Beach lifeguards need a remotely piloted rescue multirotor that reaches a swimmer in trouble well before a person can. The pilot finds the swimmer by live video, drops a self-inflating life jacket beside them from 3 to 5 m, and can then tow it into reach by its line. A second jacket is carried for a second swimmer. The aircraft lifts nobody.

It lives on sand and in salt spray, is launched among bystanders, and travels in a lifeguard vehicle, into which it must pack without tools. The jackets are bought: soft packs of 270 x 66 x 61 mm, dropped one at a time.

The maker is a small drone workshop. It has no composite lay-up, and makes its forming tools itself.

| Need | Target or limit |
|---|---|
| Yearly volume | 20 |
| Payload | two jackets, 0.56 kg each with line |
| Take-off mass | 11 kg at most |
| Circle swept in flight | 1.5 m at most |
| Largest piece when packed | 700 x 400 x 350 mm |
| Hover with both jackets | 0.43 h |
| Protection | IP64 |
| Landing | 1 m/s, also on one corner, without damage |
| One dead motor | still flies home |
| Fall after total failure | 5 m/s at most |
| Pull of a snagged line on the aircraft | 50 N at most |
| Pilot's view | from ahead to straight down |
| Emergency stop by hand | works without radio, 120 mm or more from any blade |

---

**1. What the loads are**

I plan for 10.1 kg at take-off, or 99.1 N, which is 24.8 N a corner in hover. Structure at each corner is sized for 55 N of full thrust. A landing at 1 m/s holds ½ x 10.1 x 1² = 5.05 J. With legs of an estimated 47 N/mm, four feet take sqrt(2 x 1,260 x 47) = 344 N each. One foot alone comes out about the same, so the legs are designed for 350 N.

**2. Eight rotors on four arms**

Four single rotors are simplest, but one dead motor brings them down. Eight 457 mm propellers in a flat ring survive that, but with 20 mm between discs the ring sweeps 1.70 m. Coaxial pairs on four arms sweep about 1.32 m.

Hover takes 1,430 W, or 179 W a motor. At about 80% efficiency and an estimated 4,200 rpm that is 0.33 N m, against 0.45 rated. If one motor dies, its partner must lift 24.8 N. That takes about 325 W at the shaft (195 W ideal, at an assumed 60% efficiency), 0.53 N m at 5,800 rpm: above the rating, below the 0.65 peak. It is not enough to carry on, and whether it lasts the flight home isn't shown: the motor's maker must state how long it bears this, or a stronger motor is needed.

**3. Jackets below, batteries above**

The jackets hang side by side in a bay right through the hull, centred 14.5 mm aft of the rotors' centre. Dropping one moves the centre of mass sideways by 0.56 x 35 / 9.54 = 2 mm. End to end they would need 540 mm of hull, and the first drop would shift it 8 mm.

Hover for 0.43 h at 1,430 W takes 615 Wh. Two 22.2 V, 16 Ah packs hold 710 Wh, which leaves 13%. They ride on one tray above the bay, drawn out through a tail hatch.

**4. Letting go of a jacket, then its line**

One stainless pin passes through the jacket's hanger and then the line's clip. A servo with a 9 mm crank draws it in two steps. At 95° it has moved 11.6 mm: the jacket falls and the clip stays. At 150° it has moved 17.2 mm and the clip falls too. Shut, crank and link stand at dead centre, so the pin holds without power. The 8 m line is still slack after a 5 m drop, and its clip parts at 40 N.

In the second step the pin stands out of its bore, so 40 N at the clip loads the bore with 50 N. With friction of 0.25 at both, drawing it takes 0.25 x 90 = 22 N. On that step's longest effective lever, 8.6 mm, that is 0.19 N m against 0.25 rated. The first step, with the jacket's 5.5 N as well and a lever of 9.7 mm, needs 0.22 N m.

**5. A hull without lay-up**

The skins are 2 mm polycarbonate, formed over raised tools so that the inside, where frames are bonded, is accurate. Printed ASA frames stiffen them, and a folded aluminium keel roofs the bay.

The front arm bosses are tied by a 3 mm bulkhead. At the rear the batteries must pass, so a 2 mm aluminium spar runs beneath them. One arm puts 55 x 0.2525 = 13.9 N m into it; on the 112 mm³ left at a screw hole that is about 125 MPa, under half of 6061-T6's yield.

**6. Arms that unplug**

Folding arms would keep hinges and moving cables in the salt. Instead each arm plugs into a socket, with its connector behind an O-ring, and a hand-turned collar holds it. A coding pin keeps out an arm whose rotors turn the wrong way. The carbon tube is 25 x 22: 55 N at 184 mm gives 10.1 N m on 614 mm³, 16 MPa.

At the tip a milled carrier and two posts hold both motor plates metal to metal. The printed pod is only a fairing. Aluminium plates in its sides cool the speed controllers.

**7. Legs that bend before they snap**

At 350 N a spigot of ASA alone would see 31 N m at the cross tube's mouth, on 762 mm³: 41 MPa, more than the print bears. A plain leg would be softer and draw a smaller blow, but with little in hand. So each printed leg holds a knee-shaped 7075 spar, 4 mm thick. Each pair of port and starboard legs plugs into one carbon cross tube, where their moments cancel: 34.5 N m on 331 mm³, 104 MPa.

**8. Seeing and stopping**

A two-axis gimbal behind a tinted, see-through dome tilts from 20° up to 90° down and rolls 30° each way. The camera sits 9 mm off the roll axis, at most 0.007 N m against 0.04 rated.

A latching button in the middle of the hull's back, and the parachute's own trigger, each open a loop that holds the main switch on. Either cuts and brakes the rotors without the flight controller. The blades have no guards, so how far bystanders must stand off at arming has to be set before release. The parachute fires aft from the stern, between the rear rotors.

**Making, at twenty a year**

- Skins and dome: thermoformed, routed, drilled in jigs. The skins need draft and a seam through the arm stubs.
- Frames, cheeks, legs, pods, hatch: printed ASA, with layers laid along the main load where one dominates.
- Keel, tray, deck, bulkhead, gimbal plates, spars: laser-cut sheet, folded where needed.
- Sockets, ferrules, collars: turned. Carriers, release brackets, rails: milled.
- Bought: motors, propellers, controllers, packs, servos, carbon tubes, latches, connectors, parachute, jackets.

**Cables**

- Each pack has its own 150 A plug, which mates as the tray goes home.
- Full power draws 2 x 600 / 22.2 = 54 A an arm, through 60 A fuses and connectors.
- Fixed leads beside the tray lie in two ducts; arm leads run inside the tubes.

**Assembly**

1. Bond frames, spar, cheeks and cross tubes round the keel; fit rails and ducts.
2. Fit bulkhead, power board, sockets, deck and releases, and lay the hull's fixed leads while the skeleton is open.
3. Bond on the skins. Fit legs with skids, gimbal, dome and parachute.
4. Hang the jackets, fit the flank panels, and plug in the bench-built arms.
5. Slide in the batteries, latch the hatch, and fit the propellers last.

Liquid thread locker is barred, as it cracks PC and ASA; machine screws carry nylon patches. In service the power board is reached with dome and gimbal off, and the parachute is drawn out aft.

**Check against the brief**

| Target | Verdict |
|---|---|
| 20 a year | Met: no part needs a production mould |
| At the swimmer well before a person | Not shown; fitting the arms and the flight out must be timed |
| Two jackets of 0.56 kg | Met: both are in the 99.1 N, against 4 x 55 = 220 N of full thrust |
| 11 kg | Not shown: 10.1 kg is planned, but a sum by groups, without the loose cables, comes about 0.1 kg higher. Add the cables, weigh the first one, and lighten the printed parts if it is over |
| 1.5 m circle | Met, 1.32 m |
| 700 x 400 x 350 mm | Met: hull with legs about 670 x 330 x 306 |
| 0.43 h hover | To be tested; on paper 13% of the charge is left at 10.1 kg, and less if the aircraft comes out heavier |
| IP64 | To be tested; it rests on many silicone joints, and the bought motors are open, so their maker must vouch for them in sand and salt |
| 1 m/s landing | To be tested; the spar is estimated at 400 of 500 MPa, and would yield at about 1.25 m/s on one foot |
| One dead motor | To be tested; above the motor's continuous rating. Missed if the motor or its controller dies of a short, as the arm's fuse then stops its partner too |
| 5 m/s fall | Missed low down: 4.8 m/s under the open canopy, but at the 3 to 5 m of a jacket drop it may not open in time, and the aircraft then hits at 7.7 to 9.9 m/s |
| 50 N line pull | 40 N nominal, but the clip's spread isn't shown: pull tests must keep it under 50 N and above a towed jacket's drag |
| View | Met up to 20° of nose-down pitch; in steeper flight the camera cannot look level, so pitch must be held to that or the cradle's stop slot lengthened |
| Stop control | Met: the button is 660 - 457 = about 200 mm from every disc, and is reached from above; on the flank, a hand that comes in from the side would pass between discs only about 140 mm apart |

The fall from low down is the main shortfall. With a drag coefficient of 2.2, a 1.5 m canopy would give sqrt(2 x 99.1 / (1.225 x 2.2 x 1.77)) = 6.4 m/s; the 2 m one gives sqrt(2 x 99.1 / (1.225 x 2.2 x 3.14)) = 4.8 m/s. It has 1.8 times the packed volume, so its canister is 82 mm longer than the small one would be, and stands out of the stern between the rear rotors. It also weighs an estimated 115 g more, and moves the centre of mass about 4 mm aft. Drop tests must find the height it needs to open, show that the canister's two M3 screws bear the jerk, and measure the drag coefficient, which is assumed: at 10.8 kg the fall would already reach 5 m/s, and need a larger canopy. Below that height the model has nothing that slows a fall, so the aircraft must keep to one side of people and tow the jacket in. That doesn't meet the limit; the buyer must say whether so low a fall may go unslowed, and hasn't yet.

If the motor supply relied on each pack's protection alone, one shorted lead would stop every rotor. So each arm's outlet has its own 60 A fuse on the power board, which carries the 54 A of full power. It must also blow before the packs cut out. That depends on their delay, which the model does not settle: the packs' maker must state it, and a lead shorted on the bench must prove it.

A blown arm fuse still stops both rotors of its arm. Two of the other arms must then lift 99.1 / 2 = 49.6 N each, of 55 N, and the third can tip the aircraft one way only, so it cannot be relied on to stay level and must be expected to fall. The model does not yet guard against this when a single motor or controller shorts. Each speed controller needs its own 30 A fuse in its supply lead, which carries the 600 / 22.2 = 27 A of full power and must blow before the arm's, so that the partner keeps running. A short in the lead that both share would still stop the pair.

I hold back the release of the model below until each speed controller has its own fuse, the opening height is known, the bystanders' distance is set, the buyer and the makers have answered, the screws and the fuses are proved and the tests in the table are passed.

design.py (build123d, millimetres) builds the pieces and their assembly, and ends with product, the parts list, where each made piece names the folder of its shop programs. Its other words: bodies: what moves as one, the first standing still; joins: how the copies of a body hold; joints: a tree, each at 0 in the pose drawn; stops: copies that meet at the end of a range; loops: pins that close a linkage; cables: drawn only; order: each copy with the way it comes from, and how far; show: about six seconds of the product at work; yearly: how many are made in a year; spec: the ratings, loads, sizes and flows of such a product; drives: what moves each axis; tools: tool points with their payload; balances: it walks, flies, swims or balances. Part 1 of 4:

FILE: design.py
"""Rescue multirotor: eight rotors in coaxial pairs, a camera gimbal behind a dome, two life jackets on release pins."""

import math
from bisect import bisect
from functools import cache
from itertools import accumulate, pairwise

from build123d import *

# The nose points to -y, port is +x. An arm's own frame has x outward along the tube and z up the motor shafts, from the pod's centre.

# Rotor layout
MOTOR_X, MOTOR_Y, MOTOR_Z = 306, 300, 222
SWEEP, DIHEDRAL = 27, 4
CORNERS = {"front port": (1, -1), "front starboard": (-1, -1), "rear port": (1, 1), "rear starboard": (-1, 1)}

SEAM, SEAM_GAP, WALL, BOND, LEAN, SPINE_HALF = 206, 0.18, 2, 0.2, 1.5, 26
BAY_FRONT, BAY_REAR, TAIL = -124, 153, 242
HULL = [  # y, half width, keel, widest line, back, spine above the back, fullness above and below
    (-308, 6, 220, 226, 232, 0, 2, 2), (-306, 21, 207, 224, 241, 0, 2.2, 2.2), (-300, 37, 193, 220, 250, 0, 2.5, 2.5),
    (-283, 53, 168, 211, 260, 0, 2.6, 2.8), (-255, 64, 141, 206, 267, 0, 2.6, 2.9), (-220, 70, 119, 206, 275, 0, 2.6, 3.6),
    (-170, 72, 102, 206, 283, 0, 2.5, 5.5), (-124, 73, 96, 206, 287, 2, 2.5, 6), (-30, 73, 96, 206, 286, 9, 2.5, 6),
    (80, 73, 96, 206, 276, 20, 2.6, 6), (153, 73, 96, 206, 267, 28, 2.8, 6), (185, 70, 98, 206, 264, 30, 3, 5),
    (215, 63, 102, 206, 262, 31, 3.4, 2.8), (242, 57, 106, 206, 261, 31, 3.8, 2.2), (262, 52, 109, 206, 260, 31, 3.8, 2.1)]
STUB_R, STUB_END, STUB_STOCK = 17, -204, 10
FLARE = [(0, 0), (42, 0), (56, 0.3), (69, 1.6), (80, 4.3), (88, 8.2), (94, 13.5), (98, 19), (101, 25), (103, 30)]  # per cent of the way to the flank, growth in radius
VENT_Y, BEACON_Y, BEACON_HOLE = 218, -188, 10.2

# Dome
DOME_WALL, DOME_GAP, FLANGE_LAP, FLANGE_T, FLANGE_HALF, FLANGE_FRONT, FLANGE_REAR = 1.5, 0.4, 10, 5, 56.5, -287, -245
INSERT_TOP = DOME_WALL + 0.1  # below the outer surface: the inserts stand proud of the flange and limit the tape's squeeze to 40 %
DOME_EDGE = [(-259, 300, 0), (-259, 265, 15), (-244, 249, 10), (-275, 230, 30), (-279, 188, 55), (-241, 141, 45),
             (-194, 139, 10), (-194, 116, 10), (-215, 116, 10), (-224, 90, 0)]  # y, z, radius; corners as round as the trimming cutter
VIEW_Y, VIEW_Z, VIEW_DIP = -225, 190, 15
VIEW = [(32, -272, 258, 0), (45, -288, 215, 0), (42, -282, 175, 0), (33, -231, 124, 28)]  # corners of the flange's opening, and how far aft each one's wall leans
DOME_SCREWS = [(18, -265, 264), (49, -258, 249), (52, -279, 221), (51, -280, 187), (47, -256.5, 151.5), (52, -226, 134), (58, -205, 127)]

# Frames, keel and battery way
PLATE, RIM, RIM_LENGTH, CHEEK_X, CHEEK_T, CHEEK_RIB, SEAM_LAP = 3, 2.5, 9, 52, 3, 10, 6
CHEEK_FOOT, LUG_W, LUG_PLAY, SPAR_T = (152, 228), 3, 0.15, 2  # the heights between which a cheek's foot and the spar lie on their frame
KEEL_Z, KEEL_T, KEEL_HALF, KEEL_TOP, KEEL_TONGUE = 174, 1, 70.3, 217, 51
KEEL_LAP, LAP_PLAY, LAP_LEAD_IN, NUT_NOTCH = 10, 0.3, 0.6, 9  # each corner of the keel laps on a flange of its frame, which is notched round the panel's nut
SHEET, BEND_R = 1.5, 1.5
RAIL_X, RAIL_W, RAIL_H, RAIL_REAR, GROOVE_W, GROOVE_DEPTH = 39, 12, 17, 204, 9.3, 5.3
RAIL_LIP, RAIL_BACK, RAIL_FOOT, RAIL_WEB, SCALLOP_D = 2, 7.5, 9, 3.5, 8
RAIL_Z = KEEL_Z + KEEL_T
RAIL_SCREW_X, RAIL_SCREWS_Y = 48, (-105, -35, 63, 135)
TRAY_Z, TRAY_HALF, TRAY_FRONT, TRAY_REAR, TRAY_FLANGE, TRAY_STOP, TRAY_WALL = 179.5, 44, -163, 227, 9, 13, 228
BATTERY_L, BATTERY_W, BATTERY_H, WAY_TOP = 180, 74, 64, 251  # the way passes a pack that has swollen by 2, with its strap
STRAP_W, STRAP_X, STRAP_T, WEBBING, MAT_W, MAT_T = 25, 34.5, 2, 1.2, 66, 1
PULL_W, PULL_Z = 20, (191, 201)
BATTERIES_Y = [TRAY_REAR - SHEET - WEBBING - 0.1 - k * BATTERY_L for k in (1.5, 0.5)]  # end to end, against the pull loop on the tray's rear wall
PLUGS_Z, PLUG_W, PLUG_H, PLUG_PITCH, PLUG_FLOAT = (198, 217), 24, 12, 36, 1  # the front pack's plug, then the rear pack's
POLES = {"red": 1, "black": -1}  # plus lies to port on both battery plugs and their sockets, and on top on every arm outlet
PACK_LEAD_D, PACK_LEAD_X, LEAD_CLIPS_Y = 6.3, 42.3, (-112, 15)  # the rear pack's leads, clipped along the front pack, above the duct
SENSE_LEAD_D, SENSE_DROP, SENSE_INSET = 1.2, 4.5, 2.5  # a pack's thermistor lead: below its plug's middle, and inboard of the power leads' centres in the clips
DUCT_W, DUCT_H, DUCT_WALL, DUCT_R, DUCT_Z, DUCT_FRONT, DUCT_REAR = 8, 18, 0.8, 1.2, 201.5, -138, 188
DUCT_NOTCHES, NOTCH_DEPTH = [(-44, -24), (160, DUCT_REAR)], 1.5  # for the stop button's lead, and for the rear arm's
PLUG_NOSE, PLUG_FLANGE, PLUG_TAIL, PLUG_ENGAGED, SOCKET_POSTS, POST_HOLE = 15, 3, 5, 9, 14, 5.3
BUSH_D, GROMMET_D, GROMMET_LIP = 4.5, 7.5, 1
DECK_Z, DECK_T, DECK_HALF, DECK_TAB, DECK_REAR, DECK_SCREW_X, DECK_SCREW_Z = 253.5, 1, 21.5, 15, 166, 8, 241
DECK_FLANGE, DECK_LEDGE, DECK_PAD, DECK_SQUEEZE = {-1: 14, 1: 15}, 17, (5, 7, 3), 0.5  # the flanges are higher at the rear frame, so that the front end passes under its pads
CONNECTOR_Y, RECEIVER_Y, GIMBAL_BOARD_Y, VIDEO_Y, FLIGHT_Y, RADIO_Y, GNSS_Y, BOARD_PITCH = -174, -146, -100, -57, 0, 62, 138, 30.5
AERIAL_Y, AERIAL_Z, CONTROL_AERIAL_X = 184, 158, 30
BULKHEAD_Y, BULKHEAD_T = -192, 3
POSTS = [(side * 50, z) for side in (1, -1) for z in (158, 238)]
PCB_W, PCB_H, PCB_R, PCB_T, PCB_Z, PCB_SPACER = 80, 104, 3, 1.6, 179, 6
PCB_HOLES = [(side * x, v) for side in (1, -1) for x, v in ((20, -46), (35, 47))]
OUTLET_X, OUTLET_Z, OUTLET_PITCH, OUTLET_HOLE = 31, {-1: 147, 1: 164}, 7.2, 4.5  # XT60 for the front and the rear arms
OUTLET_W, OUTLET_H, OUTLET_L, OUTLET_EXIT = 8.2, 15.6, 30, 26
ARM_FUSE, ARM_FUSES = (12, 8, 5), [(side * 20, z) for side in (1, -1) for z in (173, 183)]  # on the board's aft face, below the battery sockets
PLUG_WINDOW = (73, 35, 155.5)  # width, height and z of the bulkhead's window, in which every lead is plugged into the board's front face
LEADS = {"flight": (14, 166), "siren": (-1.5, 166), "beacon": (-9.5, 166), "aux": (-19, 166), "port servo": (20, 146), "starboard servo": (8, 146),
         "stop": (-4, 146), "trigger": (-17.5, 146)}  # x, z of the small plugs
GLAND_Z = 161  # thread M12 x 1.5
CHUTE_PORT, CHUTE_CAP = [(17, 112, 30), (37, 136, 60), (48, 167, 6)], [(10, 118, 17), (21, 136, 35), (27, 161, 6)]  # x, z, radius: the canister's section, and its cap's end
CHUTE_PLAY, CHUTE_STEP, CAP_Y, CAP_L, TRANSOM_RIM = 0.3, (184, 134), TAIL + 83.5, 37, 11  # its front is stepped over the cross tube
CORD, CORD_Y, CORD_GROOVE = 3, TAIL - 5.5, 1.8  # a sponge cord, squeezed by 30 %
CHUTE_SCREW_X, CHUTE_SCREW_Z, CHUTE_THREAD, CHUTE_PLUG_AT, CHUTE_PLUG_D = 38, 157, 8, (-22, 222), 8
BUTTON_Y = 0  # in the middle of the back, equally far from all rotors

# Flank panels, hatch, latches
PANEL_T, PANEL_BOTTOM, PANEL_SCREW_Z, PANEL_SCREWS_Y = 0.8, 150, 197, (-114, 14, 143)
PANEL_BREAK = 0.2  # on both sides of the flank panel's rim, which the hand meets as it loads a jacket
SILL, SILL_BEVEL = RAIL_Z + 0.5, (1, 3)
OPENING = [(46, SILL, 2), (48.5, 200, 20), (48.5, 229, 8), (41, WAY_TOP, 5), (31, 253.5, 3), (25, 257, 4), (21, 275, 5)]  # x, z, radius
HATCH = [(52.5, 170, 5), (56.5, 206, 60), (54, 243, 20), (29, 264, 20), (18, 288, 8)]
HATCH_T, HATCH_SKIN, HATCH_EDGE, HATCH_RIB, HATCH_RIB_H, HATCH_LIP, HATCH_PLAY = 6, 1.75, 1.5, 2, 11, 4, 0.4
BEAM_W, BEAM_H = 4, 13  # the rib from latch to latch
GASKET_T, GASKET_W, GASKET_GAP = 5, 5, 3.6  # squeezed by 28 %
TOE_X, TOE_W, TOE_HOOK, TOE_T, TOE_PLAY = 33, 16, 5, 4.5, 0.15  # the play is room for a face that is printed on supports
HATCH_TIP, HATCH_LIFT = 12, 125  # tipped aft by 12 degrees, the toes lift out from behind the sill
PAD_L, PAD_W, PAD_T, PAD_SQUEEZE, PAD_X, PAD_Z = 40, 10, 5, 1.4, 20, 206
PAD_Y = TRAY_REAR + PAD_T - PAD_SQUEEZE  # a pad's seat
LATCH_Y, LATCH_Z, LATCH_SCREW, LATCH_PIVOT, EAR_T = 216, 239, 4, (9, 0, 4.5), 4
EAR_RAMP = (2.75, 1.5)  # length and height: the latch's loop rides up it, and draws the hatch onto its gasket
KEEPER = [(3.6, 4), (3.6, -2), (13, -11), (8, -17)]  # half width of the hatch's ear, and how far outside the latch's line of pull

# Legs and skids
LEG_X, LEG_Y, LEG_Z, SPIGOT_ROOT, LEG_SCREW_X = 65, 169, 119, 72, 77
SPIGOT_D, SPIGOT_END, CROSS_D, CROSS_BORE, CROSS_BOSS_X = 19.8, 34, 22, 20, 46  # spigots and cross tubes, sized for a landing at 1 m/s, 350 N a foot
SPIGOT_HOLE, CROSS_ENDS = 20.5, (47, 63)  # half length of a mitred cross tube, below and above
FOOT_X, FOOT_Y, FOOT_R, FOOT_L, SADDLE_R = 152, 215, 11.5, 40, 17
SADDLE_BLEND, ANKLE_BLEND, FOOT_SCREW_Y, FOOT_SCREW_SEAT = 10, 6, 207, 11
LEG_SECTIONS = [(0, 26, 20), (0.2, 25, 16), (0.55, 20, 13), (1, 15, 10)]  # share of the length, chord, thickness
LEG_SPAR_T, LEG_SPAR_OFFSET, LEG_SPAR_LEAN = 4, 5.5, 24  # a leg's spar passes beside the screw, and leans with the strut
LEG_SPAR_END, LEG_SPAR_BELOW, LEG_SPAR_ABOVE, LEG_SPAR_LIP = 35, 4, 6, 3  # its arm in the spigot and the lip beside it, about the screw's axis
LEG_SPAR_INNER, LEG_SPAR_OUTER, LEG_SPAR_SHARE = (-5.5, -1.5), (5.5, 3), 0.91  # its blade's edges from the strut's axis, at the top and at the tip; share of the length
LEG_SPAR_THROAT, LEG_SPAR_KNEE, LEG_SPAR_CORNER = 12, 6, 1.5  # radii
SKID_D, SKID_BORE, SKID_L = 12, 10, 430

# Arm coupling, from the joint face outward
JOINT, SOCKET_D, SOCKET_L, SOCKET_BORE, SOCKET_SEAT, SOCKET_WAY, SOCKET_BAND = -184, 29.6, 86, 24.6, 56, 27.2, 19
SEAT_BORE, SEAT_T, KEYWAY_W, KEYWAY_R, BOSS_D, BOSS_X = 22, 2, 3, 12.2, 36, 82
THREAD_D, THREAD_PITCH, THREAD_L, RELIEF = 34, 1.5, 14, 3
PILOT_D, PILOT_L, FERRULE_BORE, SHOULDER_D, SHOULDER_T, PLUG_D, PLUG_L = 24.55, 48, 19.5, 31.5, 4, 21.8, 30
SEAL_Z, SEAL_W, SEAL_ROOT = -8, 3, 21.3  # groove for an O-ring 21 x 2
PILOT_WAIST, SOCKET_WAIST = (22.3, -25, -13), (27.4, -47, -36)  # diameter, from, to: relieved where nothing bears
KEY_Z, KEY_ANGLE, KEY_SLOT, KEY_FLARE, KEY_WASHER = -32, 25, 2.7, 1.5, 1
CODE_D, CODE_BORE, CODE_SLOT, CODE_TIP, CODE_ANGLES = 4, 3.98, 4.4, 10.6, {"clockwise": 180, "counter": 270}  # a coding pin, so far round from the key, by the hand of the arm's upper rotor
PLUG_FACE, PLUG_BACK, LUG_Z, POLE_L = -39, -25, -27, 8  # an arm meets its key 16 from home, the collar's thread at 11, the poles at 7.5
RECEPTACLE_BACK = SOCKET_SEAT + SEAT_T
COLLAR_D, COLLAR_L, LIP_T, LIP_BORE, COLLAR_MOUTH = 40, 25, 4, 25.4, 6
RING_D, RING_Z, RING_L, RING_BORE, RING_WASHER, NYLON_T = 41, 10, 11, 25.1, 1, 0.5
TUBE_D, TUBE_BORE, TUBE_END = 25, 22, -22

# Pod
POD_END, POD_NOSE, POD_HALF, POD_H, POD_WALL, POD_EDGE = 68, 64, 25, 22, 1.6, 3
POD_SCREWS = [(-35, 16), (-35, -16), (35, 10.5), (35, -10.5)]
MOTOR_PLATE_T, MOTOR_PCD, LEAD_X, LEAD_HOLE, LEAD_WAY, PHASE_D, PHASE_R = 2, 25, 14, 9, 7.2, 3.2, 2
LEDGE_W, LEDGE_T, POD_LIP_T, POD_LIP_H, POST_D = 2, 1.5, 1, 2.5, 7
CARRIER_L, CARRIER_HALF, CARRIER_RING, CARRIER_POST, PINCH_X, PINCH_SEAT, SLIT = 17, POD_H - MOTOR_PLATE_T, 15.5, 8, -26.5, 17.5, 1
SIDE_X, SIDE_Y, SIDE_L, SIDE_H, SIDE_T, TONGUE, TONGUE_T = 3, 23, 66, 38, 1.5, 2, 0.8
RIBS_HALF, RIB_PITCH, RIB_COUNT, RIB_W, RIB_DEPTH = 12.5, 2.5, 7, 1, 0.4

# Motor and propeller, from the motor's base
MOTOR_D, BELL_Z, BELL_H, CONE_TOP, PROP_SEAT, SHAFT_TOP, DRIVE_PEG = 55, 9, 11, 27, 32, 56, 8
BEARINGS_Z, BASE_H = (4, 16), 7.5
HUB_D, HUB_T, WASHER_T = 28, 9, 3
BLADE = [(6, 20, 7.4, 0, 0), (20, 21, 6.4, 15, 0), (36, 31, 4.6, 25, 2), (58, 40, 3.6, 22, 4), (85, 39, 3.2, 17, 4), (120, 34, 2.6, 12, 3),
         (160, 27, 2, 9, 2), (200, 19, 1.5, 7, 1), (222, 14, 1.2, 6, 1), (228.5, 9, 1, 6, 1)]  # radius, chord, thickness, pitch angle, set-back
BLADE_ANGLES = {"front port": (80, 79), "front starboard": (98, 101), "rear port": (92, 92), "rear starboard": (91, 90)}  # upper, lower

# Gimbal, from the crossing of its axes
GIMBAL_Y, GIMBAL_Z, GIMBAL_T, ISOLATOR_H, TILT_X, CAMERA_X = -256, 203, 2, 8, 11, -9
ISOLATORS = [(x, z) for x in (22, -22) for z in (24, -24)]
DRIVE_D, DRIVE_H, DRIVE_PCD, DRIVE_BORE, STOP_R, STOP_LEAN = 35, 15, 19, 7, 21.5, 35
STANDOFF_D = 4.2  # shank of an M3 clinch standoff
ROLL, TILT = (-30, 30), (-20, 90)
CAMERA_W, CAMERA_SCREW, YOKE_HALF = 32, 8, 13
BASE_Y = BULKHEAD_Y - BULKHEAD_T - ISOLATOR_H - GIMBAL_Y
YOKE_Y = BASE_Y - GIMBAL_T - DRIVE_H

# Release, from the keel's underside above each pack
PACK_X, PACK_Y = 35, (BAY_FRONT + BAY_REAR) / 2
PIN_D, PIN_BORE, PIN_Z, PIN_TIP, PIVOT_Y, FLAT_X, FLAT_L = 4.9, 5, -9.5, -7, 29.5, 0.5, 8
PIN_L, PIVOT_D, PIVOT_SCREW, PIVOT_BORE = PIVOT_Y + 3 - PIN_TIP, 4, 2, 2.2
CRANK, LINK, LINK_W, DROP_TURN, CRANK_TURN = 9, 23, 7.5, 95, 150  # the first turn drops the pack, the second lets its line go
CRANK_Y = PIVOT_Y + LINK + CRANK
SERVO_Y, SERVO_EARS, EAR_X = CRANK_Y - 6, 35.5, -11
BRACKET, BRACKET_T, BRACKET_H, BRACKET_R = (-20, 10, -19, 82), 2.5, 16, 3
BRACKET_BLOCKS = [(-10, 10, -9, 24), (-20, EAR_X, SERVO_Y - 22, SERVO_Y - 15.2), (-20, EAR_X, SERVO_Y + 15.2, SERVO_Y + 22)]  # the pin's guide, two servo posts
BRACKET_SCREWS = [(0, -14), (-15.5, 26), (0, 78)]
HANGER_W, HANGER_T, HANGER_FOOT, CLIP_W, CLIP_T, CLIP_Y, EYE_D, EYE_TOP = 12, 4, 2, 11, 3, 8, 6.5, -3.3
POCKETS = [(0, HANGER_W + 1.6, HANGER_T + 0.5, 2.5), (CLIP_Y, CLIP_W + 2, CLIP_T + 0.5, 1)]  # y, length, width, funnel
POUCH_Y, POUCH_W, POUCH_L, POUCH_H, POUCH_MOUTH = -62, 44, 82, 20, (26, 10)
LINE_D, LINE_Z, SIREN_AT, SIREN_EAR = 2, -18, (12, 126), 22
PACK_TOP, PACK_W, PACK_H, PACK_R, PACK_MIDDLE = -25, 66, 61, 20, 78
PACK_END = [(0, 1), (12, 0.98), (22, 0.9), (33, 0.97), (46, 0.95), (57, 0.74)]  # distance from the middle part, fullness

UP, DOWN = (Align.CENTER, Align.CENTER, Align.MIN), (Align.CENTER, Align.CENTER, Align.MAX)
X, Y, Z = Vector(1, 0, 0), Vector(0, 1, 0), Vector(0, 0, 1)


# Features, each applied to the part that is being built

def block(x0, x1, y0, y1, z0, z1, mode=Mode.ADD):
    with Locations((min(x0, x1), min(y0, y1), min(z0, z1))):
        Box(abs(x1 - x0), abs(y1 - y0), abs(z1 - z0), align=Align.MIN, mode=mode)


def pegs(places, d, height):
    with Locations(*places):
        Cylinder(d / 2, height, align=UP)


def holes(places, d, depth, above=0):
    """Holes that start at each place, or so far above it, and run down its z."""
    with Locations(*places), Locations((0, 0, above)):
        Cylinder(d / 2, depth + above, align=DOWN, mode=Mode.SUBTRACT)


def facing(point, way):
    return Plane(point, z_dir=way).location


def polar(r, angle):
    return r * math.cos(math.radians(angle)), r * math.sin(math.radians(angle))


def square_on(pcd):
    return [polar(pcd / 2, 45 + 90 * k) for k in range(4)]


def rounded(corners):
    """A flat face through corners (x, y, radius)."""
    points, ends, edges = [Vector(x, y) for x, y, _ in corners], [], []
    for k, (p, (_, _, r)) in enumerate(zip(points, corners)):
        back, on = (points[k - 1] - p).normalized(), (points[(k + 1) % len(points)] - p).normalized()
        half = math.radians(back.get_angle(on)) / 2
        ends.append((p + back * (r / math.tan(half)), p + on * (r / math.tan(half))))
        if r:
            edges.append(Edge.make_three_point_arc(ends[-1][0], p + (back + on).normalized() * (r / math.sin(half) - r), ends[-1][1]))
    edges += [Edge.make_line(a[1], b[0]) for a, b in zip(ends, ends[1:] + ends[:1]) if (a[1] - b[0]).length > 1e-6]
    face = Face(Wire(edges))
    return face if face.normal_at().Z > 0 else -face


def both_sides(corners):
    return corners + [(-x, y, r) for x, y, r in corners[::-1]]


def grown(face, amount):
    with BuildSketch() as sketch:
        add(face)
        offset(amount=amount)
    return sketch.face()


def revolved(*outline):
    """A round body from its (diameter, z) outline."""
    with BuildPart() as part:
        with BuildSketch(Plane.XZ):
            Polygon(*[(d / 2, z) for d, z in outline], align=None)
        revolve()
    return part.part


def turned_groove(d, z0, z1):
    add(revolved((d, z0), (d + 20, z0), (d + 20, z1), (d, z1)), mode=Mode.SUBTRACT)


def bent_strip(corners, t, r):
    """The section of a bent sheet whose middle runs through the corners."""
    with BuildSketch() as sketch:
        with BuildLine():
            FilletPolyline(*corners, radius=r + t / 2)
        trace(line_width=t)
    return sketch.sketch


def across(y):
    """The plane across the hull at y, with x and z as its axes; it extrudes forward."""
    return Plane.XZ.offset(-y)


# The hull's faired surfaces

def evened(rows, count):
    """Rows at even steps, on curves through the given ones that never overshoot them."""
    steps = [math.hypot(b[0] - a[0], max(abs(v - u) for u, v in zip(a[1:5], b[1:5]))) for a, b in zip(rows, rows[1:])]
    rates = [[(v - u) / h for u, v in zip(a, b)] for a, b, h in zip(rows, rows[1:], steps)]
    slopes = [rates[0], *([2 * p * q / (p + q) if p * q > 0 else 0 for p, q in zip(a, b)] for a, b in zip(rates, rates[1:])), rates[-1]]
    run, out = [0, *accumulate(steps)], []
    for i in range(count):
        s = i * run[-1] / (count - 1)
        k = min(bisect(run, s), len(steps)) - 1
        t, h = (s - run[k]) / steps[k], steps[k]
        out.append([(1 + 2 * t) * (1 - t) ** 2 * a + t * (1 - t) ** 2 * h * p + t * t * (3 - 2 * t) * b + t * t * (t - 1) * h * q
                    for a, b, p, q in zip(rows[k], rows[k + 1], slopes[k], slopes[k + 1])])
    return out


def station(y, half, keel, widest, back, spine, n_up, n_down):
    """Points round one cross-section, from the keel; both halves lean in by the mould's draft."""
    quarters = []
    for high, n, count in ((keel - widest, n_down, 10), (back - widest, n_up, 15)):
        fine = []
        for k in range(201):
            c, s = polar(1, k * 0.45)
            r = (abs(c) ** n + s ** n) ** (-1 / n)
            x = (half - math.tan(math.radians(LEAN)) * abs(high) * r * s) * r * c
            fine.append(Vector(x, y, widest + high * r * s + (high > 0) * spine * s / (1 + (x / SPINE_HALF) ** 6)))
        run = [0, *accumulate((b - a).length for a, b in zip(fine, fine[1:]))]
        spots = [(bisect(run, run[-1] * k / count) - 1, run[-1] * k / count) for k in range(count)]
        quarters.append([fine[i] + (fine[i + 1] - fine[i]) * ((s - run[i]) / (run[i + 1] - run[i])) for i, s in spots] + [fine[-1]])
    port = quarters[0][::-1] + quarters[1][1:]
    return port + [Vector(-p.X, p.Y, p.Z) for p in port[-2:0:-1]]


def hoop(points):
    return Wire([Edge.make_spline(points, periodic=True, parameters=list(range(len(points) + 1)))])


def inward(net, depth):
    """A net of rings, moved square to its own surface."""
    return [[p - (net[min(i + 1, len(net) - 1)][k] - net[max(i - 1, 0)][k]).cross(ring[(k + 1) % len(ring)] - ring[k - 1]).normalized() * depth
             for k, p in enumerate(ring)] for i, ring in enumerate(net)]


@cache
def stations():
    return [station(*row) for row in evened(HULL, 32)]


@cache
def fuselage(inset=0):
    """The body without its arm stubs, so far inside the outer surface."""
    net = inward(stations(), inset)
    nose, tail = [p + Y * inset for p in stations()[0]], [Vector(p.X, HULL[-1][0] + inset, p.Z) for p in net[-1]]
    return Solid.make_loft([hoop(ring) for ring in (nose, *net[1:-1], tail)])


FINE_HULL = evened(HULL, 200)


def flank(y, z):
    """How far the side of the body is from its middle."""
    k = bisect(FINE_HULL, [y])
    a, b = FINE_HULL[k - 1], FINE_HULL[k]
    _, half, keel, widest, back, _, n_up, n_down = (u + (v - u) * (y - a[0]) / (b[0] - a[0]) for u, v in zip(a, b))
    high, n = (back - widest, n_up) if z > widest else (widest - keel, n_down)
    return (half - math.tan(math.radians(LEAN)) * abs(z - widest)) * (1 - (abs(z - widest) / high) ** n) ** (1 / n)


def arm(side, end):
    return Pos(side * MOTOR_X, end * MOTOR_Y, MOTOR_Z) * Rot(0, 0, 90 - side * (90 - end * SWEEP)) * Rot(0, -DIHEDRAL, 0)


ARMS = [arm(*corner) for corner in CORNERS.values()]
ROOTS = [a * Plane((JOINT, 0, 0), x_dir=Z, z_dir=X).location for a in ARMS]  # z outward from the joint face, x up
KEY_TURN = Rot(0, 0, 90 + KEY_ANGLE)


def stub(end, inset):
    """A port arm stub, flared into the flank; the rear one's flare stops short of the bay."""
    place, net = Plane(arm(1, end)), []
    for percent, growth in evened(FLARE, 24):
        ring = []
        for angle in range(90, 450, 20):
            short = 0.72 * (end > 0) * max(-polar(1, angle)[0], 0) ** 1.5
            tip = foot = place.from_local_coords((STUB_END + STUB_STOCK, *polar(STUB_R + growth * (1 - short), angle)))
            for _ in range(12):
                foot = foot + place.x_dir * (flank(foot.Y, foot.Z) - foot.X)
            ring.append(tip + (foot - tip) * percent / 100)
        net.append(ring)
    tip = [place.from_local_coords((STUB_END + STUB_STOCK + inset, *polar(STUB_R - inset, angle))) for angle in range(90, 450, 20)]
    wires, root = [hoop(ring) for ring in (tip, *inward(net, inset)[1:])], hoop([p - place.x_dir * 110 for p in tip])
    return Solid(Shell([Face(wires[0]), *Shell.make_loft(wires).faces(), *Shell.make_loft([wires[-1], root], ruled=True).faces(), Face(root)]))


@cache
def hull(inset=0):
    stubs = [stub(end, inset) for end in (-1, 1)]
    with BuildPart() as part:
        add(fuselage(inset))
        add(stubs + [s.mirror(Plane.YZ) for s in stubs])
    return part.part


@cache
def on_skin(start, toward):
    """The place where a line from inside meets the outer surface; z points out of it."""
    point, normal = max(fuselage().find_intersection_points(Axis(start, Vector(toward) - Vector(start))),
                        key=lambda hit: (hit[0] - Vector(start)).dot(Vector(toward) - Vector(start)))
    return Plane(point, x_dir=Y - normal * normal.Y, z_dir=normal).location


def dome_screws():
    return [on_skin((0, -240, 200), (side * x, y, z)) for side in (1, -1) for x, y, z in DOME_SCREWS]


def latches():
    return [on_skin((0, LATCH_Y, LATCH_Z), (side, LATCH_Y, LATCH_Z)) for side in (1, -1)]


def latch_lines():
    """At each latch's pivot: x straight aft along its pull, z outward."""
    return [Plane(place.from_local_coords(LATCH_PIVOT), x_dir=Y, z_dir=place.z_dir - Y * place.z_dir.Y) for place in map(Plane, latches())]


def latch_screws():
    return [place * Pos(0, v, 0) for place in latches() for v in (LATCH_SCREW, -LATCH_SCREW)]


def vent_place():
    return on_skin((0, VENT_Y, SEAM), (0, VENT_Y, SEAM + 1))


def beacon_place():
    return on_skin((0, BEACON_Y, SEAM), (0, BEACON_Y, 0))


def button_place():
    return on_skin((0, BUTTON_Y, SEAM), (0, BUTTON_Y, SEAM + 1))


def key_screws():
    return [root * KEY_TURN * facing((STUB_R, 0, KEY_Z), X) for root in ROOTS]


def leg_axes(end, x):
    return [facing((side * x, end * LEG_Y, LEG_Z), X * side) for side in (1, -1)]


@cache
def dome_side(margin=0):
    """All that lies ahead of the dome's edge, seen from the side, with a margin."""
    outline = rounded(DOME_EDGE + [(-340, DOME_EDGE[-1][1], 0), (-340, DOME_EDGE[0][1], 0)])
    with BuildPart() as part:
        with BuildSketch(Plane.YZ):
            add(grown(outline, margin) if margin else outline)
        extrude(amount=90, both=True)
    return part.part


@cache
def camera_view():
    """What the flange leaves open: a funnel from the middle of the nose, so that its walls stand square to the skin."""
    apex = Plane((0, VIEW_Y, VIEW_Z), x_dir=X, z_dir=(0, *polar(1, 180 + VIEW_DIP)))
    rays = [[apex.to_local_coords(Vector(p)) for p in ((0, VIEW_Y + aft, VIEW_Z), corner)] for *corner, aft in VIEW]
    with BuildPart() as part:
        for distance in (4, 100):
            with BuildSketch(apex.offset(distance)):
                corners = [a + (b - a) * ((distance - a.Z) / (b.Z - a.Z)) for a, b in rays]
                add(rounded(both_sides([(p.X, p.Y, 0.6 * distance) for p in corners])))
        loft(ruled=True)
    return part.part


@cache
def nose(inset):
    with BuildPart() as part:
        add(fuselage(inset))
        block(-90, 90, -330, -176, 80, 310, Mode.INTERSECT)
    return part.part


@cache
def skin():
    with BuildPart() as part:
        add(hull())
        add(hull(WALL), mode=Mode.SUBTRACT)
        holes([root * Pos(0, 0, STUB_END - JOINT + 20) for root in ROOTS], 3 * STUB_R, 20)
        add(dome_side(), mode=Mode.SUBTRACT)
    return part.part


# Hull

def make_top_shell():
    with BuildPart() as part:
        add(skin())
        block(-150, 150, -300, TAIL, SEAM + SEAM_GAP / 2, 310, Mode.INTERSECT)
        holes([vent_place()], 12.5, 4, above=2)
        holes([button_place()], 12.2, 4, above=2)
        holes(latch_screws(), 3.2, 4, above=2)
    return part.part


def make_chin_shell():
    with BuildPart() as part:
        add(skin())
        block(-150, 150, -300, BAY_FRONT, 80, SEAM - SEAM_GAP / 2, Mode.INTERSECT)
        holes(leg_axes(-1, 75), SPIGOT_HOLE, 32)
        holes(key_screws()[:2], 2.9, 4, above=2)
        holes([beacon_place()], BEACON_HOLE, 4, above=2)
    return part.part


def make_stern_shell():
    with BuildPart() as part:
        add(skin())
        block(-150, 150, BAY_REAR, TAIL, 80, SEAM - SEAM_GAP / 2, Mode.INTERSECT)
        holes(leg_axes(1, 75), SPIGOT_HOLE, 32)
        holes(key_screws()[2:], 2.9, 4, above=2)
    return part.part


def make_dome():
    with BuildPart() as part:
        add(nose(0))
        add(fuselage(DOME_WALL), mode=Mode.SUBTRACT)
        add(dome_side(-DOME_GAP), mode=Mode.INTERSECT)
        holes(dome_screws(), 3.4, 3, above=1)
    return part.part


def make_dome_tape():
    """Foam tape, 1 thick, squeezed between dome and flange."""
    with BuildPart() as part:
        add(nose(WALL + BOND - 1))
        add(fuselage(WALL + BOND), mode=Mode.SUBTRACT)
        add(dome_side(-1), mode=Mode.INTERSECT)
        add(camera_view(), mode=Mode.SUBTRACT)
        holes(dome_screws(), 4.2, 4)
    return part.part


def make_nose_frame():
    """Bonded inside the shells' front edge; its free half is the dome's flange, with blind holes for the inserts. Flats blunt its edges."""
    with BuildPart() as part:
        add(nose(WALL + BOND))
        add(fuselage(WALL + BOND + FLANGE_T), mode=Mode.SUBTRACT)
        add(dome_side(FLANGE_LAP - 0.5), mode=Mode.INTERSECT)
        add(camera_view(), mode=Mode.SUBTRACT)
        block(-90, 90, FLANGE_REAR, -200, SEAM, 310, Mode.SUBTRACT)
        for side in (1, -1):
            block(side * FLANGE_HALF, side * 90, -300, FLANGE_REAR + 12, 80, 310, Mode.SUBTRACT)
        block(-90, 90, -300, FLANGE_FRONT, 80, 310, Mode.SUBTRACT)
        holes(dome_screws(), 4, INSERT_TOP + 4.4)
        holes([beacon_place()], BEACON_HOLE + 4, 12)
    return part.part


def bay_wall(end):
    return BAY_FRONT if end < 0 else BAY_REAR


GLAND_PLACE = facing((0, BAY_FRONT, GLAND_Z), Y)


def chute_screws():
    return [facing((x, BAY_REAR, CHUTE_SCREW_Z), -Y) for x in (CHUTE_SCREW_X, -CHUTE_SCREW_X)]


def post_screws(y):
    return [facing((x, y, z), -Y) for x, z in POSTS]


def deck_pad_top(end):
    return DECK_Z + DECK_FLANGE[end] - DECK_SQUEEZE + DECK_PAD[2]


RAIL_SIDE, DECK_PAD_X = RAIL_X + RAIL_W + 0.3, DECK_HALF - DECK_T / 2 + 1.3


def keel_flange(end):
    """The port one of a frame's two angles, which reach into the keel's end."""
    x, z = KEEL_HALF - KEEL_T - LAP_PLAY, RAIL_Z + LAP_PLAY
    with BuildPart() as part:
        with BuildSketch(across(bay_wall(end))):
            add(rounded([(RAIL_SIDE, z, 0), (x, z, BEND_R - LAP_PLAY), (x, KEEL_TOP, 0), (x - RIM, KEEL_TOP, 0), (x - RIM, z + RIM, BEND_R), (RAIL_SIDE, z + RIM, 0)]))
        extrude(amount=end * KEEL_LAP)
        chamfer(part.faces().sort_by(Axis.Y, reverse=end < 0)[0].edges(), LAP_LEAD_IN)
        holes(panel_screws(KEEL_HALF), NUT_NOTCH, 2 * RIM)
    return part.part


def bay_frame(end):
    """A wall of the bay with its bonding rim, flanges for the keel, and lugs between which the cheeks' feet are placed; tray and deck pass through its window, the deck on two ledges and under two pads."""
    wall, seat, pad_in, pad_out = bay_wall(end), deck_pad_top(end), DECK_PAD_X - DECK_PAD[0] / 2, DECK_PAD_X + DECK_PAD[0] / 2
    window = [(RAIL_SIDE, KEEL_Z - BOND, 0), (RAIL_SIDE, 230, 4), (44, 238, 4), (44, WAY_TOP, 4), (DECK_LEDGE, WAY_TOP, 0), (DECK_LEDGE, DECK_Z, 0), (DECK_HALF + 0.2, DECK_Z, 0),
              (DECK_HALF + 0.2, DECK_Z + 8, 0), (pad_out + 0.5, DECK_Z + 10, 0), (pad_out + 0.5, seat, 0), (pad_in, seat, 0), (pad_in, 275, 2)]
    with BuildPart() as room:
        add(fuselage(WALL + BOND + RIM))
        block(-90, 90, wall + end * PLATE, wall + end * (RIM_LENGTH + 5), 80, 310, Mode.INTERSECT)
    with BuildPart() as part:
        block(-80, 80, wall, wall + end * RIM_LENGTH, 80, 310)
        add(room.part, mode=Mode.SUBTRACT)
        for side in (1, -1):
            block(side * pad_in, side * (pad_out + 8), wall, wall + end * RIM_LENGTH, seat, 310)
            for z, up in zip(CHEEK_FOOT, (-1, 1)):
                block(side * (CHEEK_X + CHEEK_T + LUG_PLAY), side * 80, wall, wall + end * RIM_LENGTH, z + up * LUG_PLAY, z + up * (LUG_PLAY + LUG_W))
        add(fuselage(WALL + BOND), mode=Mode.INTERSECT)
        with BuildSketch(across(wall)):
            add(rounded(both_sides(window)))
        extrude(amount=RIM_LENGTH + 1, both=True, mode=Mode.SUBTRACT)
        flange = keel_flange(end)
        add([flange, flange.mirror(Plane.YZ)])
        if end < 0:
            holes([GLAND_PLACE], 12.4, PLATE)
        else:
            holes(chute_screws(), 3.4, PLATE)
            holes(leg_axes(end, 75), CROSS_D + 0.6, 75)
    return part.part


def make_front_frame():
    return bay_frame(-1)


def make_rear_frame():
    return bay_frame(1)


SPAR_Y = BAY_REAR + PLATE + BOND / 2 + SPAR_T


def make_spar():
    """Carries the rear arms' moment across the hull, under the battery way, and anchors the parachute; drawn in x and z, forward from its back."""
    low, high = CHEEK_FOOT
    outline = [(65, low, 4), (66.4, SEAM, 60), (64, high, 3), (RAIL_SIDE, high, 3), (RAIL_SIDE, KEEL_Z - 1, 0.8)]
    with BuildPart() as part:
        with BuildSketch():
            add(rounded(both_sides(outline)))
            with Locations((CHUTE_SCREW_X, CHUTE_SCREW_Z), (-CHUTE_SCREW_X, CHUTE_SCREW_Z)):
                Circle(1.7, mode=Mode.SUBTRACT)
        extrude(amount=SPAR_T)
    return part.part


@cache
def port_cheek(end):
    """Ties an arm's boss and a cross tube's seat to each other, to the skin and to the bay's wall; both shells lap on its band. The front one has two posts for the bulkhead."""
    wall, root, leg_axis = bay_wall(end), ROOTS[end + 1], leg_axes(end, 0)[0]
    foot, rim, top = (wall - PLATE if end < 0 else SPAR_Y) + end * BOND / 2, wall + end * (RIM_LENGTH + BOND / 2), 241 if end < 0 else 234
    toe = [(end * (LEG_Y + 8), 150), (end * 190, 162)] if end < 0 else [(190, 132)]
    outline = [(rim, 132), (end * (LEG_Y - 6), LEG_Z), (end * (LEG_Y + 8), LEG_Z), *toe, (end * 190, 228), (end * 180, top), (foot, top), (foot, 132)]
    with BuildPart() as boss:
        pegs([root * Pos(0, 0, -SOCKET_L - 26)], BOSS_D, SOCKET_L)
        block(CHEEK_X + 1, BOSS_X, -250, 250, 150, 250, Mode.INTERSECT)
    with BuildPart() as band:
        block(CHEEK_X + 1, 74, rim + end * 0.4, end * 215, SEAM - SEAM_LAP, SEAM + SEAM_LAP)
        add(fuselage(WALL + BOND + RIM), mode=Mode.SUBTRACT)
    with BuildPart() as seat:
        pegs([leg_axis * Pos(0, 0, CROSS_BOSS_X)], CROSS_D + 6, 26)
        block(0, 90, -250, 250, 80, LEG_Z - 4, Mode.SUBTRACT)
    with BuildPart() as part:
        with BuildSketch(Plane.YZ.offset(CHEEK_X)):
            Polygon(*outline[::end], align=None)
            if end < 0:
                with Locations((wall - 21, 156), (wall - 21, 205)):
                    SlotOverall(38, 18, rotation=90, mode=Mode.SUBTRACT)
        extrude(amount=CHEEK_T)
        block(CHEEK_X, CHEEK_X + CHEEK_RIB + 1, foot, foot + end * 2, *CHEEK_FOOT)
        block(CHEEK_X, 75, end * (LEG_Y - 1.25), end * (LEG_Y + 1.25), LEG_Z, SEAM)
        add([boss.part, band.part, seat.part])
        if end < 0:
            pegs(post_screws(-LEG_Y + 9)[:2], 8, -LEG_Y + 9 - BULKHEAD_Y)
        block(0, 90, foot, wall - end * 20, 80, 310, Mode.SUBTRACT)
        block(65.5, 90, wall, rim, 80, 310, Mode.SUBTRACT)
        block(0, 90, wall, rim, 80, 132, Mode.SUBTRACT)
        if end > 0:  # blunt the edges that the cross tube's seat and the cable way would leave
            block(0, 90, wall, LEG_Y, LEG_Z, LEG_Z + 10, Mode.SUBTRACT)
            block(0, CHEEK_X + 2, wall, LEG_Y, SEAM - 10, SEAM + 2, Mode.SUBTRACT)
        add(hull(WALL + BOND), mode=Mode.INTERSECT)
        holes([root], SOCKET_D + 2 * BOND, SOCKET_L + 2 * BOND)
        holes([root], TUBE_BORE, SOCKET_L + 26)
        holes([leg_axis * Pos(0, 0, 75)], CROSS_D + 0.3, 75 - CROSS_BOSS_X)
        if end < 0:
            holes(post_screws(BULKHEAD_Y)[:2], 4, 7)
    return part.part


def mirrored(piece):
    with BuildPart() as part:
        add(piece.mirror(Plane.YZ))
    return part.part


def make_front_port_cheek():
    return port_cheek(-1)


def make_front_starboard_cheek():
    return mirrored(port_cheek(-1))


def make_rear_port_cheek():
    return port_cheek(1)


def make_rear_starboard_cheek():
    return mirrored(port_cheek(1))


def chute_section(margin=0):
    section = rounded(both_sides(CHUTE_PORT))
    return grown(section, margin) if margin else section


def make_tail_frame():
    """The transom: the battery opening, whose sill is bevelled for the hatch's toes, a collar in which the parachute's canister slides and seals, and pads behind the latches."""
    with BuildPart() as room:
        add(fuselage(WALL + BOND + RIM))
        block(-90, 90, LATCH_Y - 14, TAIL - PLATE, CHUTE_PORT[-1][1] + RIM, 310, Mode.INTERSECT)
    with BuildPart() as part:
        block(-70, 70, TAIL - TRANSOM_RIM, TAIL, 80, 310)
        add(room.part, mode=Mode.SUBTRACT)
        for side in (1, -1):
            block(side * OPENING[2][0], side * 70, LATCH_Y - 6, TAIL - 1, LATCH_Z - 10, LATCH_Z + 6)
        add(fuselage(WALL + BOND), mode=Mode.INTERSECT)
        with BuildSketch(across(TAIL)):
            add(chute_section(CHUTE_PLAY))
        extrude(amount=TRANSOM_RIM, mode=Mode.SUBTRACT)
        chamfer(part.faces().sort_by(Axis.Y)[-1].inner_wires()[0].edges(), 0.8)
        with BuildSketch(across(TAIL)):
            add(rounded(both_sides(OPENING)))
        extrude(amount=PLATE + 1, mode=Mode.SUBTRACT)
        with BuildSketch(Plane.YZ):
            with Locations((TAIL - PLATE, SILL)):
                Polygon((0, 0), (0, -SILL_BEVEL[1]), (SILL_BEVEL[0], 0), align=None)
        extrude(amount=OPENING[0][0] - 3, both=True, mode=Mode.SUBTRACT)
        holes(latch_screws(), 2.3, 11)
    return part.part


def panel_screws(x):
    return [facing((side * x, y, PANEL_SCREW_Z), X * side) for side in (1, -1) for y in PANEL_SCREWS_Y]


RELEASES = [Pos(side * PACK_X, PACK_Y, KEEL_Z) * Rot(0, 0, 90 - side * 90) for side in (1, -1)]
RAIL_SCREWS = [facing((side * RAIL_SCREW_X, y, KEEL_Z), -Z) for side in (1, -1) for y in RAIL_SCREWS_Y]
BRACKET_NUTS = [place * Pos(x, y, KEEL_T) for place in RELEASES for x, y in BRACKET_SCREWS]
SIREN_NUTS = [Pos(SIREN_AT[0] + x, SIREN_AT[1], RAIL_Z) for x in (SIREN_EAR, -SIREN_EAR)]

def make_keel():
    """The bay's roof: a channel bonded onto the frames' flanges and into the top shell."""
    x, z = KEEL_HALF - KEEL_T / 2, KEEL_Z + KEEL_T / 2
    with BuildPart() as part:
        with BuildSketch(across(BAY_REAR - BOND)):
            add(bent_strip([(-x, KEEL_TOP), (-x, z), (x, z), (x, KEEL_TOP)], KEEL_T, BEND_R))
        extrude(amount=BAY_REAR - BAY_FRONT - 2 * BOND)
        block(-KEEL_TONGUE, KEEL_TONGUE, BAY_FRONT - PLATE - 2, BAY_REAR + PLATE + 2, KEEL_Z, RAIL_Z)
        holes(panel_screws(KEEL_HALF), 5.4, KEEL_T)
        holes(BRACKET_NUTS + SIREN_NUTS, 4.2, KEEL_T)
        holes(RAIL_SCREWS, 3.2, KEEL_T)
    return part.part


def make_flank_panel():
    with BuildPart() as part:
        with BuildSketch():
            RectangleRounded(BAY_REAR - BAY_FRONT - 1, SEAM - PANEL_BOTTOM - 0.5, 2)
            with Locations(*[(y - PACK_Y, PANEL_SCREW_Z - (SEAM + PANEL_BOTTOM) / 2) for y in PANEL_SCREWS_Y]):
                Circle(2.25, mode=Mode.SUBTRACT)
        extrude(amount=PANEL_T)
        chamfer([edge for face in part.faces().filter_by(Plane.XY) for edge in face.outer_wire().edges()], PANEL_BREAK)
    return part.part


def make_hatch():
    """Its z points aft from the transom. Two toes hook behind the sill and two ears take the latches' loops, so that gasket and pads push between four holds.
    A lip and ribs keep it flat; two pads on flared seats press the tray onto its stops."""
    lip = grown(rounded(both_sides([(OPENING[0][0], SILL + 0.6, 2), *OPENING[1:]])), -HATCH_PLAY)  # higher at the sill, toward which it dips as it is tipped
    room, floor, seat, back = grown(lip, -HATCH_RIB), GASKET_GAP + HATCH_T - HATCH_SKIN, PAD_Y - TAIL, -PLATE - TOE_PLAY - TOE_T
    toe = [(back + TOE_T, SILL + BOND), (back + TOE_T, SILL - TOE_HOOK), (back + 2, SILL - TOE_HOOK), (back, SILL - 2), (back, SILL + 6), (floor, SILL + 12), (floor, SILL + 2), (2, SILL + 1.3)]
    flare = [(PAD_W / 2, seat), (PAD_W / 2, seat + 1.5), (HATCH_RIB / 2, seat + 6), (HATCH_RIB / 2, floor)]
    with BuildPart() as part:
        with BuildSketch(Plane.XY.offset(GASKET_GAP)):
            add(rounded(both_sides(HATCH)))
        extrude(amount=HATCH_T)
        chamfer(part.faces().sort_by(Axis.Z)[-1].edges(), HATCH_EDGE)
        for half, t in ((KEEPER, EAR_T), (KEEPER[1:], HATCH_T)):
            with BuildSketch(Plane.XY.offset(GASKET_GAP)):
                for line in latch_lines():
                    ear = [line.from_local_coords((0, v, w)) for v, w in half + [(-v, w) for v, w in half[::-1]]]
                    add(rounded([(p.X, p.Z, 0) for p in ear]))
            extrude(amount=t)
        for k in (0, -1):
            ear = part.faces().filter_by(Plane.XY).filter_by_position(Axis.Z, GASKET_GAP + EAR_T - 0.1, GASKET_GAP + EAR_T + 0.1).sort_by(Axis.X)[k]
            chamfer(ear.edges().sort_by(Axis.X)[k], *EAR_RAMP, reference=ear)
        with BuildSketch(Plane.XY.offset(GASKET_GAP)):
            add(lip)
        extrude(amount=-GASKET_GAP - HATCH_LIP)
        chamfer(part.faces().sort_by(Axis.Z)[0].edges(), 0.6)
        with BuildSketch(Plane.XY.offset(floor)):
            add(room)
        extrude(amount=-floor - HATCH_LIP, mode=Mode.SUBTRACT)
        for spots, size, depth in (([(x, LATCH_Z) for x in (PAD_X, -PAD_X)], (HATCH_RIB, 150), HATCH_RIB_H), ([(0, LATCH_Z + 1)], (150, BEAM_W), BEAM_H)):
            with BuildSketch(Plane.XY.offset(floor)):
                with Locations(*spots):
                    Rectangle(*size)
                add(grown(lip, -HATCH_RIB / 2), mode=Mode.INTERSECT)
            extrude(amount=-floor - depth)
        for side in (1, -1):
            with BuildSketch(Plane.XZ.offset(-PAD_Z)):
                with Locations((side * PAD_X, 0)):
                    add(rounded(both_sides([(x, z, 0) for x, z in flare])))
            extrude(amount=PAD_L / 2, both=True)
            with BuildSketch(Plane.YZ.offset(side * TOE_X)):
                add(rounded([(y, z, 0) for z, y in toe]))
            extrude(amount=TOE_W / 2, both=True)
    return part.part


def make_hatch_gasket():
    """Closed-cell foam; it pushes with about 150 N."""
    opening = rounded(both_sides(OPENING))
    with BuildPart() as part:
        with BuildSketch():
            add(grown(opening, GASKET_W))
            add(grown(rounded(both_sides(HATCH)), -0.3), mode=Mode.INTERSECT)
            add(opening, mode=Mode.SUBTRACT)
        extrude(amount=GASKET_T)
    return part.part


def make_pad():
    """Foam: one keeps the batteries back from their plugs; two on the hatch, squeezed by 28 %, hold the tray home with about 60 N."""
    with BuildPart() as part:
        with BuildSketch():
            RectangleRounded(PAD_L, PAD_W, 2)
        extrude(amount=PAD_T)
    return part.part


def make_latch_base():
    with BuildPart() as part:
        with BuildSketch():
            with Locations((5, 0)):
                RectangleRounded(18, 14, 2)
        extrude(amount=1)
        for side in (1, -1):
            block(5, 13, side * 5.7, side * 6.7, 1, 7.5)
        pegs([facing(Vector(LATCH_PIVOT) - Y * 6.7, Y)], 2.5, 13.4)
        holes([(0, LATCH_SCREW, 1), (0, -LATCH_SCREW, 1)], 3.1, 1)
    return part.part


def make_latch_lever():
    """Its loop drops over the hatch's ear, in line with the pivot."""
    reach = TAIL + GASKET_GAP + EAR_T - latch_lines()[0].origin.Y
    with BuildPart() as part:
        with BuildSketch(Plane.XZ):
            Circle(3)
            Polygon((0, -3), (reach - 8, -1.5), (reach + 2, -1.5), (reach + 2, 1.5), (reach - 8, 3), (0, 3), align=None)
            Circle(1.3, mode=Mode.SUBTRACT)
        extrude(amount=5.5, both=True)
        block(4, reach - 9, -4, 4, -3, 1.8, Mode.SUBTRACT)
        block(reach - EAR_T - 4, reach, -4, 4, -3, 3, Mode.SUBTRACT)
    return part.part


def make_vent():
    """Membrane vent M12 x 1.5 for the barometer."""
    with BuildPart() as part:
        add(revolved((4, -9), (12, -9), (12, 0), (16, 0), (16, 6), (14, 7.5), (0, 7.5), (0, 4), (4, 4)))
        with PolarLocations(7.5, 6), Locations((0, 0, 1.5)):
            Box(8, 2, 1, mode=Mode.SUBTRACT)
    return part.part


def make_beacon():
    with BuildPart() as part:
        Cylinder(12, 9, align=UP)
        fillet(part.edges().sort_by(Axis.Z)[-1], 8)
        Cylinder(5, 8, align=DOWN)
    return part.part


def make_button():
    """Latching stop button."""
    with BuildPart() as part:
        add(revolved((0, -16), (10, -16), (10, -10), (12, -10), (12, 0), (16, 0), (16, 2), (10, 2), (10, 5), (18, 5), (18, 7), (13, 9), (0, 9.5)))
    return part.part


CHUTE_PLUG_PLACE = Pos(*CHUTE_PLUG_AT, CHUTE_PORT[-1][1])


def make_parachute():
    """A rigid canister of 0.7 litre, of one section but for its stepped front: with its two screws out of the spar and its plug off, it is drawn aft through the transom to be repacked.
    Its cap blows off aft."""
    (step_y, step_z), base = CHUTE_STEP, SPAR_Y - BAY_REAR
    with BuildPart() as part:
        with BuildSketch(across(CAP_Y)):
            add(chute_section())
        extrude(amount=CAP_Y - SPAR_Y)
        block(-60, 60, SPAR_Y, step_y, 100, step_z, Mode.SUBTRACT)
        chamfer(part.faces().sort_by(Axis.Y)[0].edges(), 1)
        for y, section in ((CAP_Y, CHUTE_PORT), (CAP_Y + CAP_L, CHUTE_CAP)):
            with BuildSketch(across(y)):
                add(rounded(both_sides(section)))
        loft(ruled=True)
        chamfer(part.faces().sort_by(Axis.Y)[-1].edges(), 1)
        with BuildSketch(across(CORD_Y)):
            add(chute_section(1))
            add(chute_section(-CORD_GROOVE), mode=Mode.SUBTRACT)
        extrude(amount=CORD / 2 + 0.3, both=True, mode=Mode.SUBTRACT)
        holes(chute_screws(), 3, base + CHUTE_THREAD)
        holes([CHUTE_PLUG_PLACE], CHUTE_PLUG_D, CHUTE_PLUG_D)
    return part.part


def make_parachute_seal():
    with BuildPart() as part:
        with BuildSketch():
            add(chute_section(CORD - CORD_GROOVE))
            add(chute_section(-CORD_GROOVE), mode=Mode.SUBTRACT)
        extrude(amount=CORD / 2, both=True)
    return part.part


def make_parachute_plug():
    """It lies under the tray, just inside the hatch; its lead leaves to starboard."""
    with BuildPart() as part:
        add(revolved((0, 0.5 - CHUTE_PLUG_D), (CHUTE_PLUG_D - 0.05, 0.5 - CHUTE_PLUG_D), (CHUTE_PLUG_D - 0.05, 0), (11, 0), (11, 7), (9, 8), (0, 8)))
        pegs([facing((0, 0, 4), -X)], 6, 12)
    return part.part


# Landing gear

def foot_screw(side, end):
    return facing((side * (FOOT_X + FOOT_SCREW_SEAT), end * FOOT_SCREW_Y, FOOT_R), X * side)


def strut_ends(side, end):
    return Vector(side * (LEG_X + 2), end * (LEG_Y - 2), LEG_Z - 2), Vector(side * FOOT_X, end * (FOOT_Y - 4), FOOT_R + 2)


def leg_spar_plane(side, end):
    """The middle of a leg's spar: x outward along the spigot, y upward."""
    cos, sin = polar(1, LEG_SPAR_LEAN)
    up, midships = Vector(0, -end * sin, cos), Vector(0, -end * cos, -sin)
    return Plane(Vector(0, end * LEG_Y, LEG_Z) + midships * LEG_SPAR_OFFSET, x_dir=X * side, z_dir=(X * side).cross(up))


def leg_spar_line():
    """The strut's top and ankle, as they lie on its spar."""
    return [Vector(p.X, p.Y) for p in map(leg_spar_plane(1, 1).to_local_coords, strut_ends(1, 1))]


def leg_spar_outline(inner=LEG_SPAR_END, above=LEG_SPAR_ABOVE):
    """An arm along the spigot and a tapered blade down the strut. Drawn further in and up, it is the way by which the spar goes in."""
    top, ankle = leg_spar_line()
    tip, outward = top + (ankle - top) * LEG_SPAR_SHARE, Z.cross(ankle - top).normalized()

    def blade_edge(edge, height, radius):
        a, b = top + outward * edge[0], tip + outward * edge[1]
        return [(a.X + (b.X - a.X) * (height - a.Y) / (b.Y - a.Y), height, radius), (b.X, b.Y, LEG_SPAR_CORNER)]

    return rounded([(inner, -LEG_SPAR_BELOW, LEG_SPAR_CORNER), *blade_edge(LEG_SPAR_INNER, -LEG_SPAR_BELOW, LEG_SPAR_THROAT),
                    *blade_edge(LEG_SPAR_OUTER, above, LEG_SPAR_KNEE)[::-1], (inner, above, LEG_SPAR_CORNER)])


def make_leg_spar():
    with BuildPart() as part:
        with BuildSketch():
            add(leg_spar_outline())
        extrude(amount=LEG_SPAR_T / 2, both=True)
    return part.part


def leg(side, end):
    """A tapered strut, blended into an egg-shaped foot, whose screw pins the skid; its saddle fits the hull's corner round a spigot. The pocket for its spar opens inside the hull."""
    top, ankle = strut_ends(side, end)
    axis, foot = leg_axes(end, 0)[side < 0], Plane((side * FOOT_X, end * FOOT_Y, FOOT_R), x_dir=Y * end, z_dir=Z)
    with BuildPart() as saddle:
        with Locations((side * LEG_X, end * LEG_Y, LEG_Z - 3)):
            Sphere(SADDLE_R, rotation=(0, 0, 90 + side * 90))
    with BuildPart() as part:
        for share, chord, thickness in LEG_SECTIONS:
            with BuildSketch(Plane(top + (ankle - top) * share, x_dir=(ankle - top).cross(Y), z_dir=ankle - top)):
                Ellipse(thickness / 2, chord / 2)
        loft()
        add(saddle.part)
        fillet(part.edges(Select.NEW), SADDLE_BLEND)
        add(fuselage(-BOND), mode=Mode.SUBTRACT)
        add(revolved((0, SPIGOT_END), (SPIGOT_D - 1.6, SPIGOT_END), (SPIGOT_D, SPIGOT_END + 0.8), (SPIGOT_D, SPIGOT_ROOT), (0, SPIGOT_ROOT)).moved(axis))
        with BuildSketch(foot):
            Ellipse(FOOT_L / 2, FOOT_R)
            with Locations((-FOOT_L / 2 + 4.5, 0)):
                Rectangle(FOOT_L, FOOT_R + 1, align=Align.MIN, mode=Mode.INTERSECT)
        revolve(axis=Axis(foot.origin, Y))
        fillet(part.edges(Select.NEW), ANKLE_BLEND)
        pegs([foot_screw(side, end) * Pos(0, 0, -3)], 5, 3)
        holes([foot_screw(side, end)], 1.7, FOOT_SCREW_SEAT)
        holes([facing(foot.origin - Y * end * 30, -Y * end)], SKID_D + 0.3, 30 + SKID_L / 2 - FOOT_Y)
        holes([facing(foot.origin, -Y * end)], SKID_BORE, 12)
        holes([axis * Pos(0, 0, 90)], 8, 90 - LEG_SCREW_X)
        holes([axis * Pos(0, 0, 90)], 4.5, 90 - SPIGOT_END)
        with BuildSketch(leg_spar_plane(side, end)):
            add(leg_spar_outline(SPIGOT_END - 4, SADDLE_R))
            offset(amount=BOND)
        extrude(amount=LEG_SPAR_T / 2 + BOND, both=True, mode=Mode.SUBTRACT)
        with BuildSketch(leg_spar_plane(side, end)):  # blunts the lip that the pocket leaves on the spigot
            with Locations((0, LEG_SPAR_LIP)):
                Rectangle(LEG_X + 3, LEG_SPAR_ABOVE + 0.5 - LEG_SPAR_LIP, align=Align.MIN)
        extrude(amount=side * end * (SPIGOT_D / 2 - LEG_SPAR_OFFSET), mode=Mode.SUBTRACT)
    return part.part


def make_front_port_leg():
    return leg(1, -1)


def make_front_starboard_leg():
    return leg(-1, -1)


def make_rear_port_leg():
    return leg(1, 1)


def make_rear_starboard_leg():
    return leg(-1, 1)


def make_cross_tube():
    """Runs through both cheeks; a port and a starboard spigot plug into it, so that their moments cancel."""
    (below, above), r = CROSS_ENDS, CROSS_D / 2
    with BuildPart() as part:
        with BuildSketch(Plane.YZ):
            Circle(r)
            Circle(CROSS_BORE / 2, mode=Mode.SUBTRACT)
        extrude(amount=above + 1, both=True)
        slope = (above - below) / CROSS_D
        with BuildSketch(Plane.XZ):
            add(rounded(both_sides([(below - slope, -r - 1, 0), (above + slope, r + 1, 0)])))
        extrude(amount=r + 1, both=True, mode=Mode.INTERSECT)
    return part.part


def make_leg_core():
    """Bonded in the middle of a cross tube; both legs' screws pull on its inserts."""
    half = [(SPIGOT_D, SPIGOT_END), (SPIGOT_D, SPIGOT_END - 2), (8, SPIGOT_END - 8)]
    with BuildPart() as part:
        add(revolved((0, SPIGOT_END), *half, *[(d, -z) for d, z in half[::-1]], (0, -SPIGOT_END)))
        holes([facing((0, 0, way * SPIGOT_END), Z * way) for way in (1, -1)], 5, 9)
    return part.part


def make_skid():
    with BuildPart() as part:
        Cylinder(SKID_D / 2, SKID_L)
        Hole(SKID_BORE / 2)
        holes([facing((SKID_D / 2, 0, end * FOOT_SCREW_Y), X) for end in (1, -1)], 2.4, 3)
    return part.part
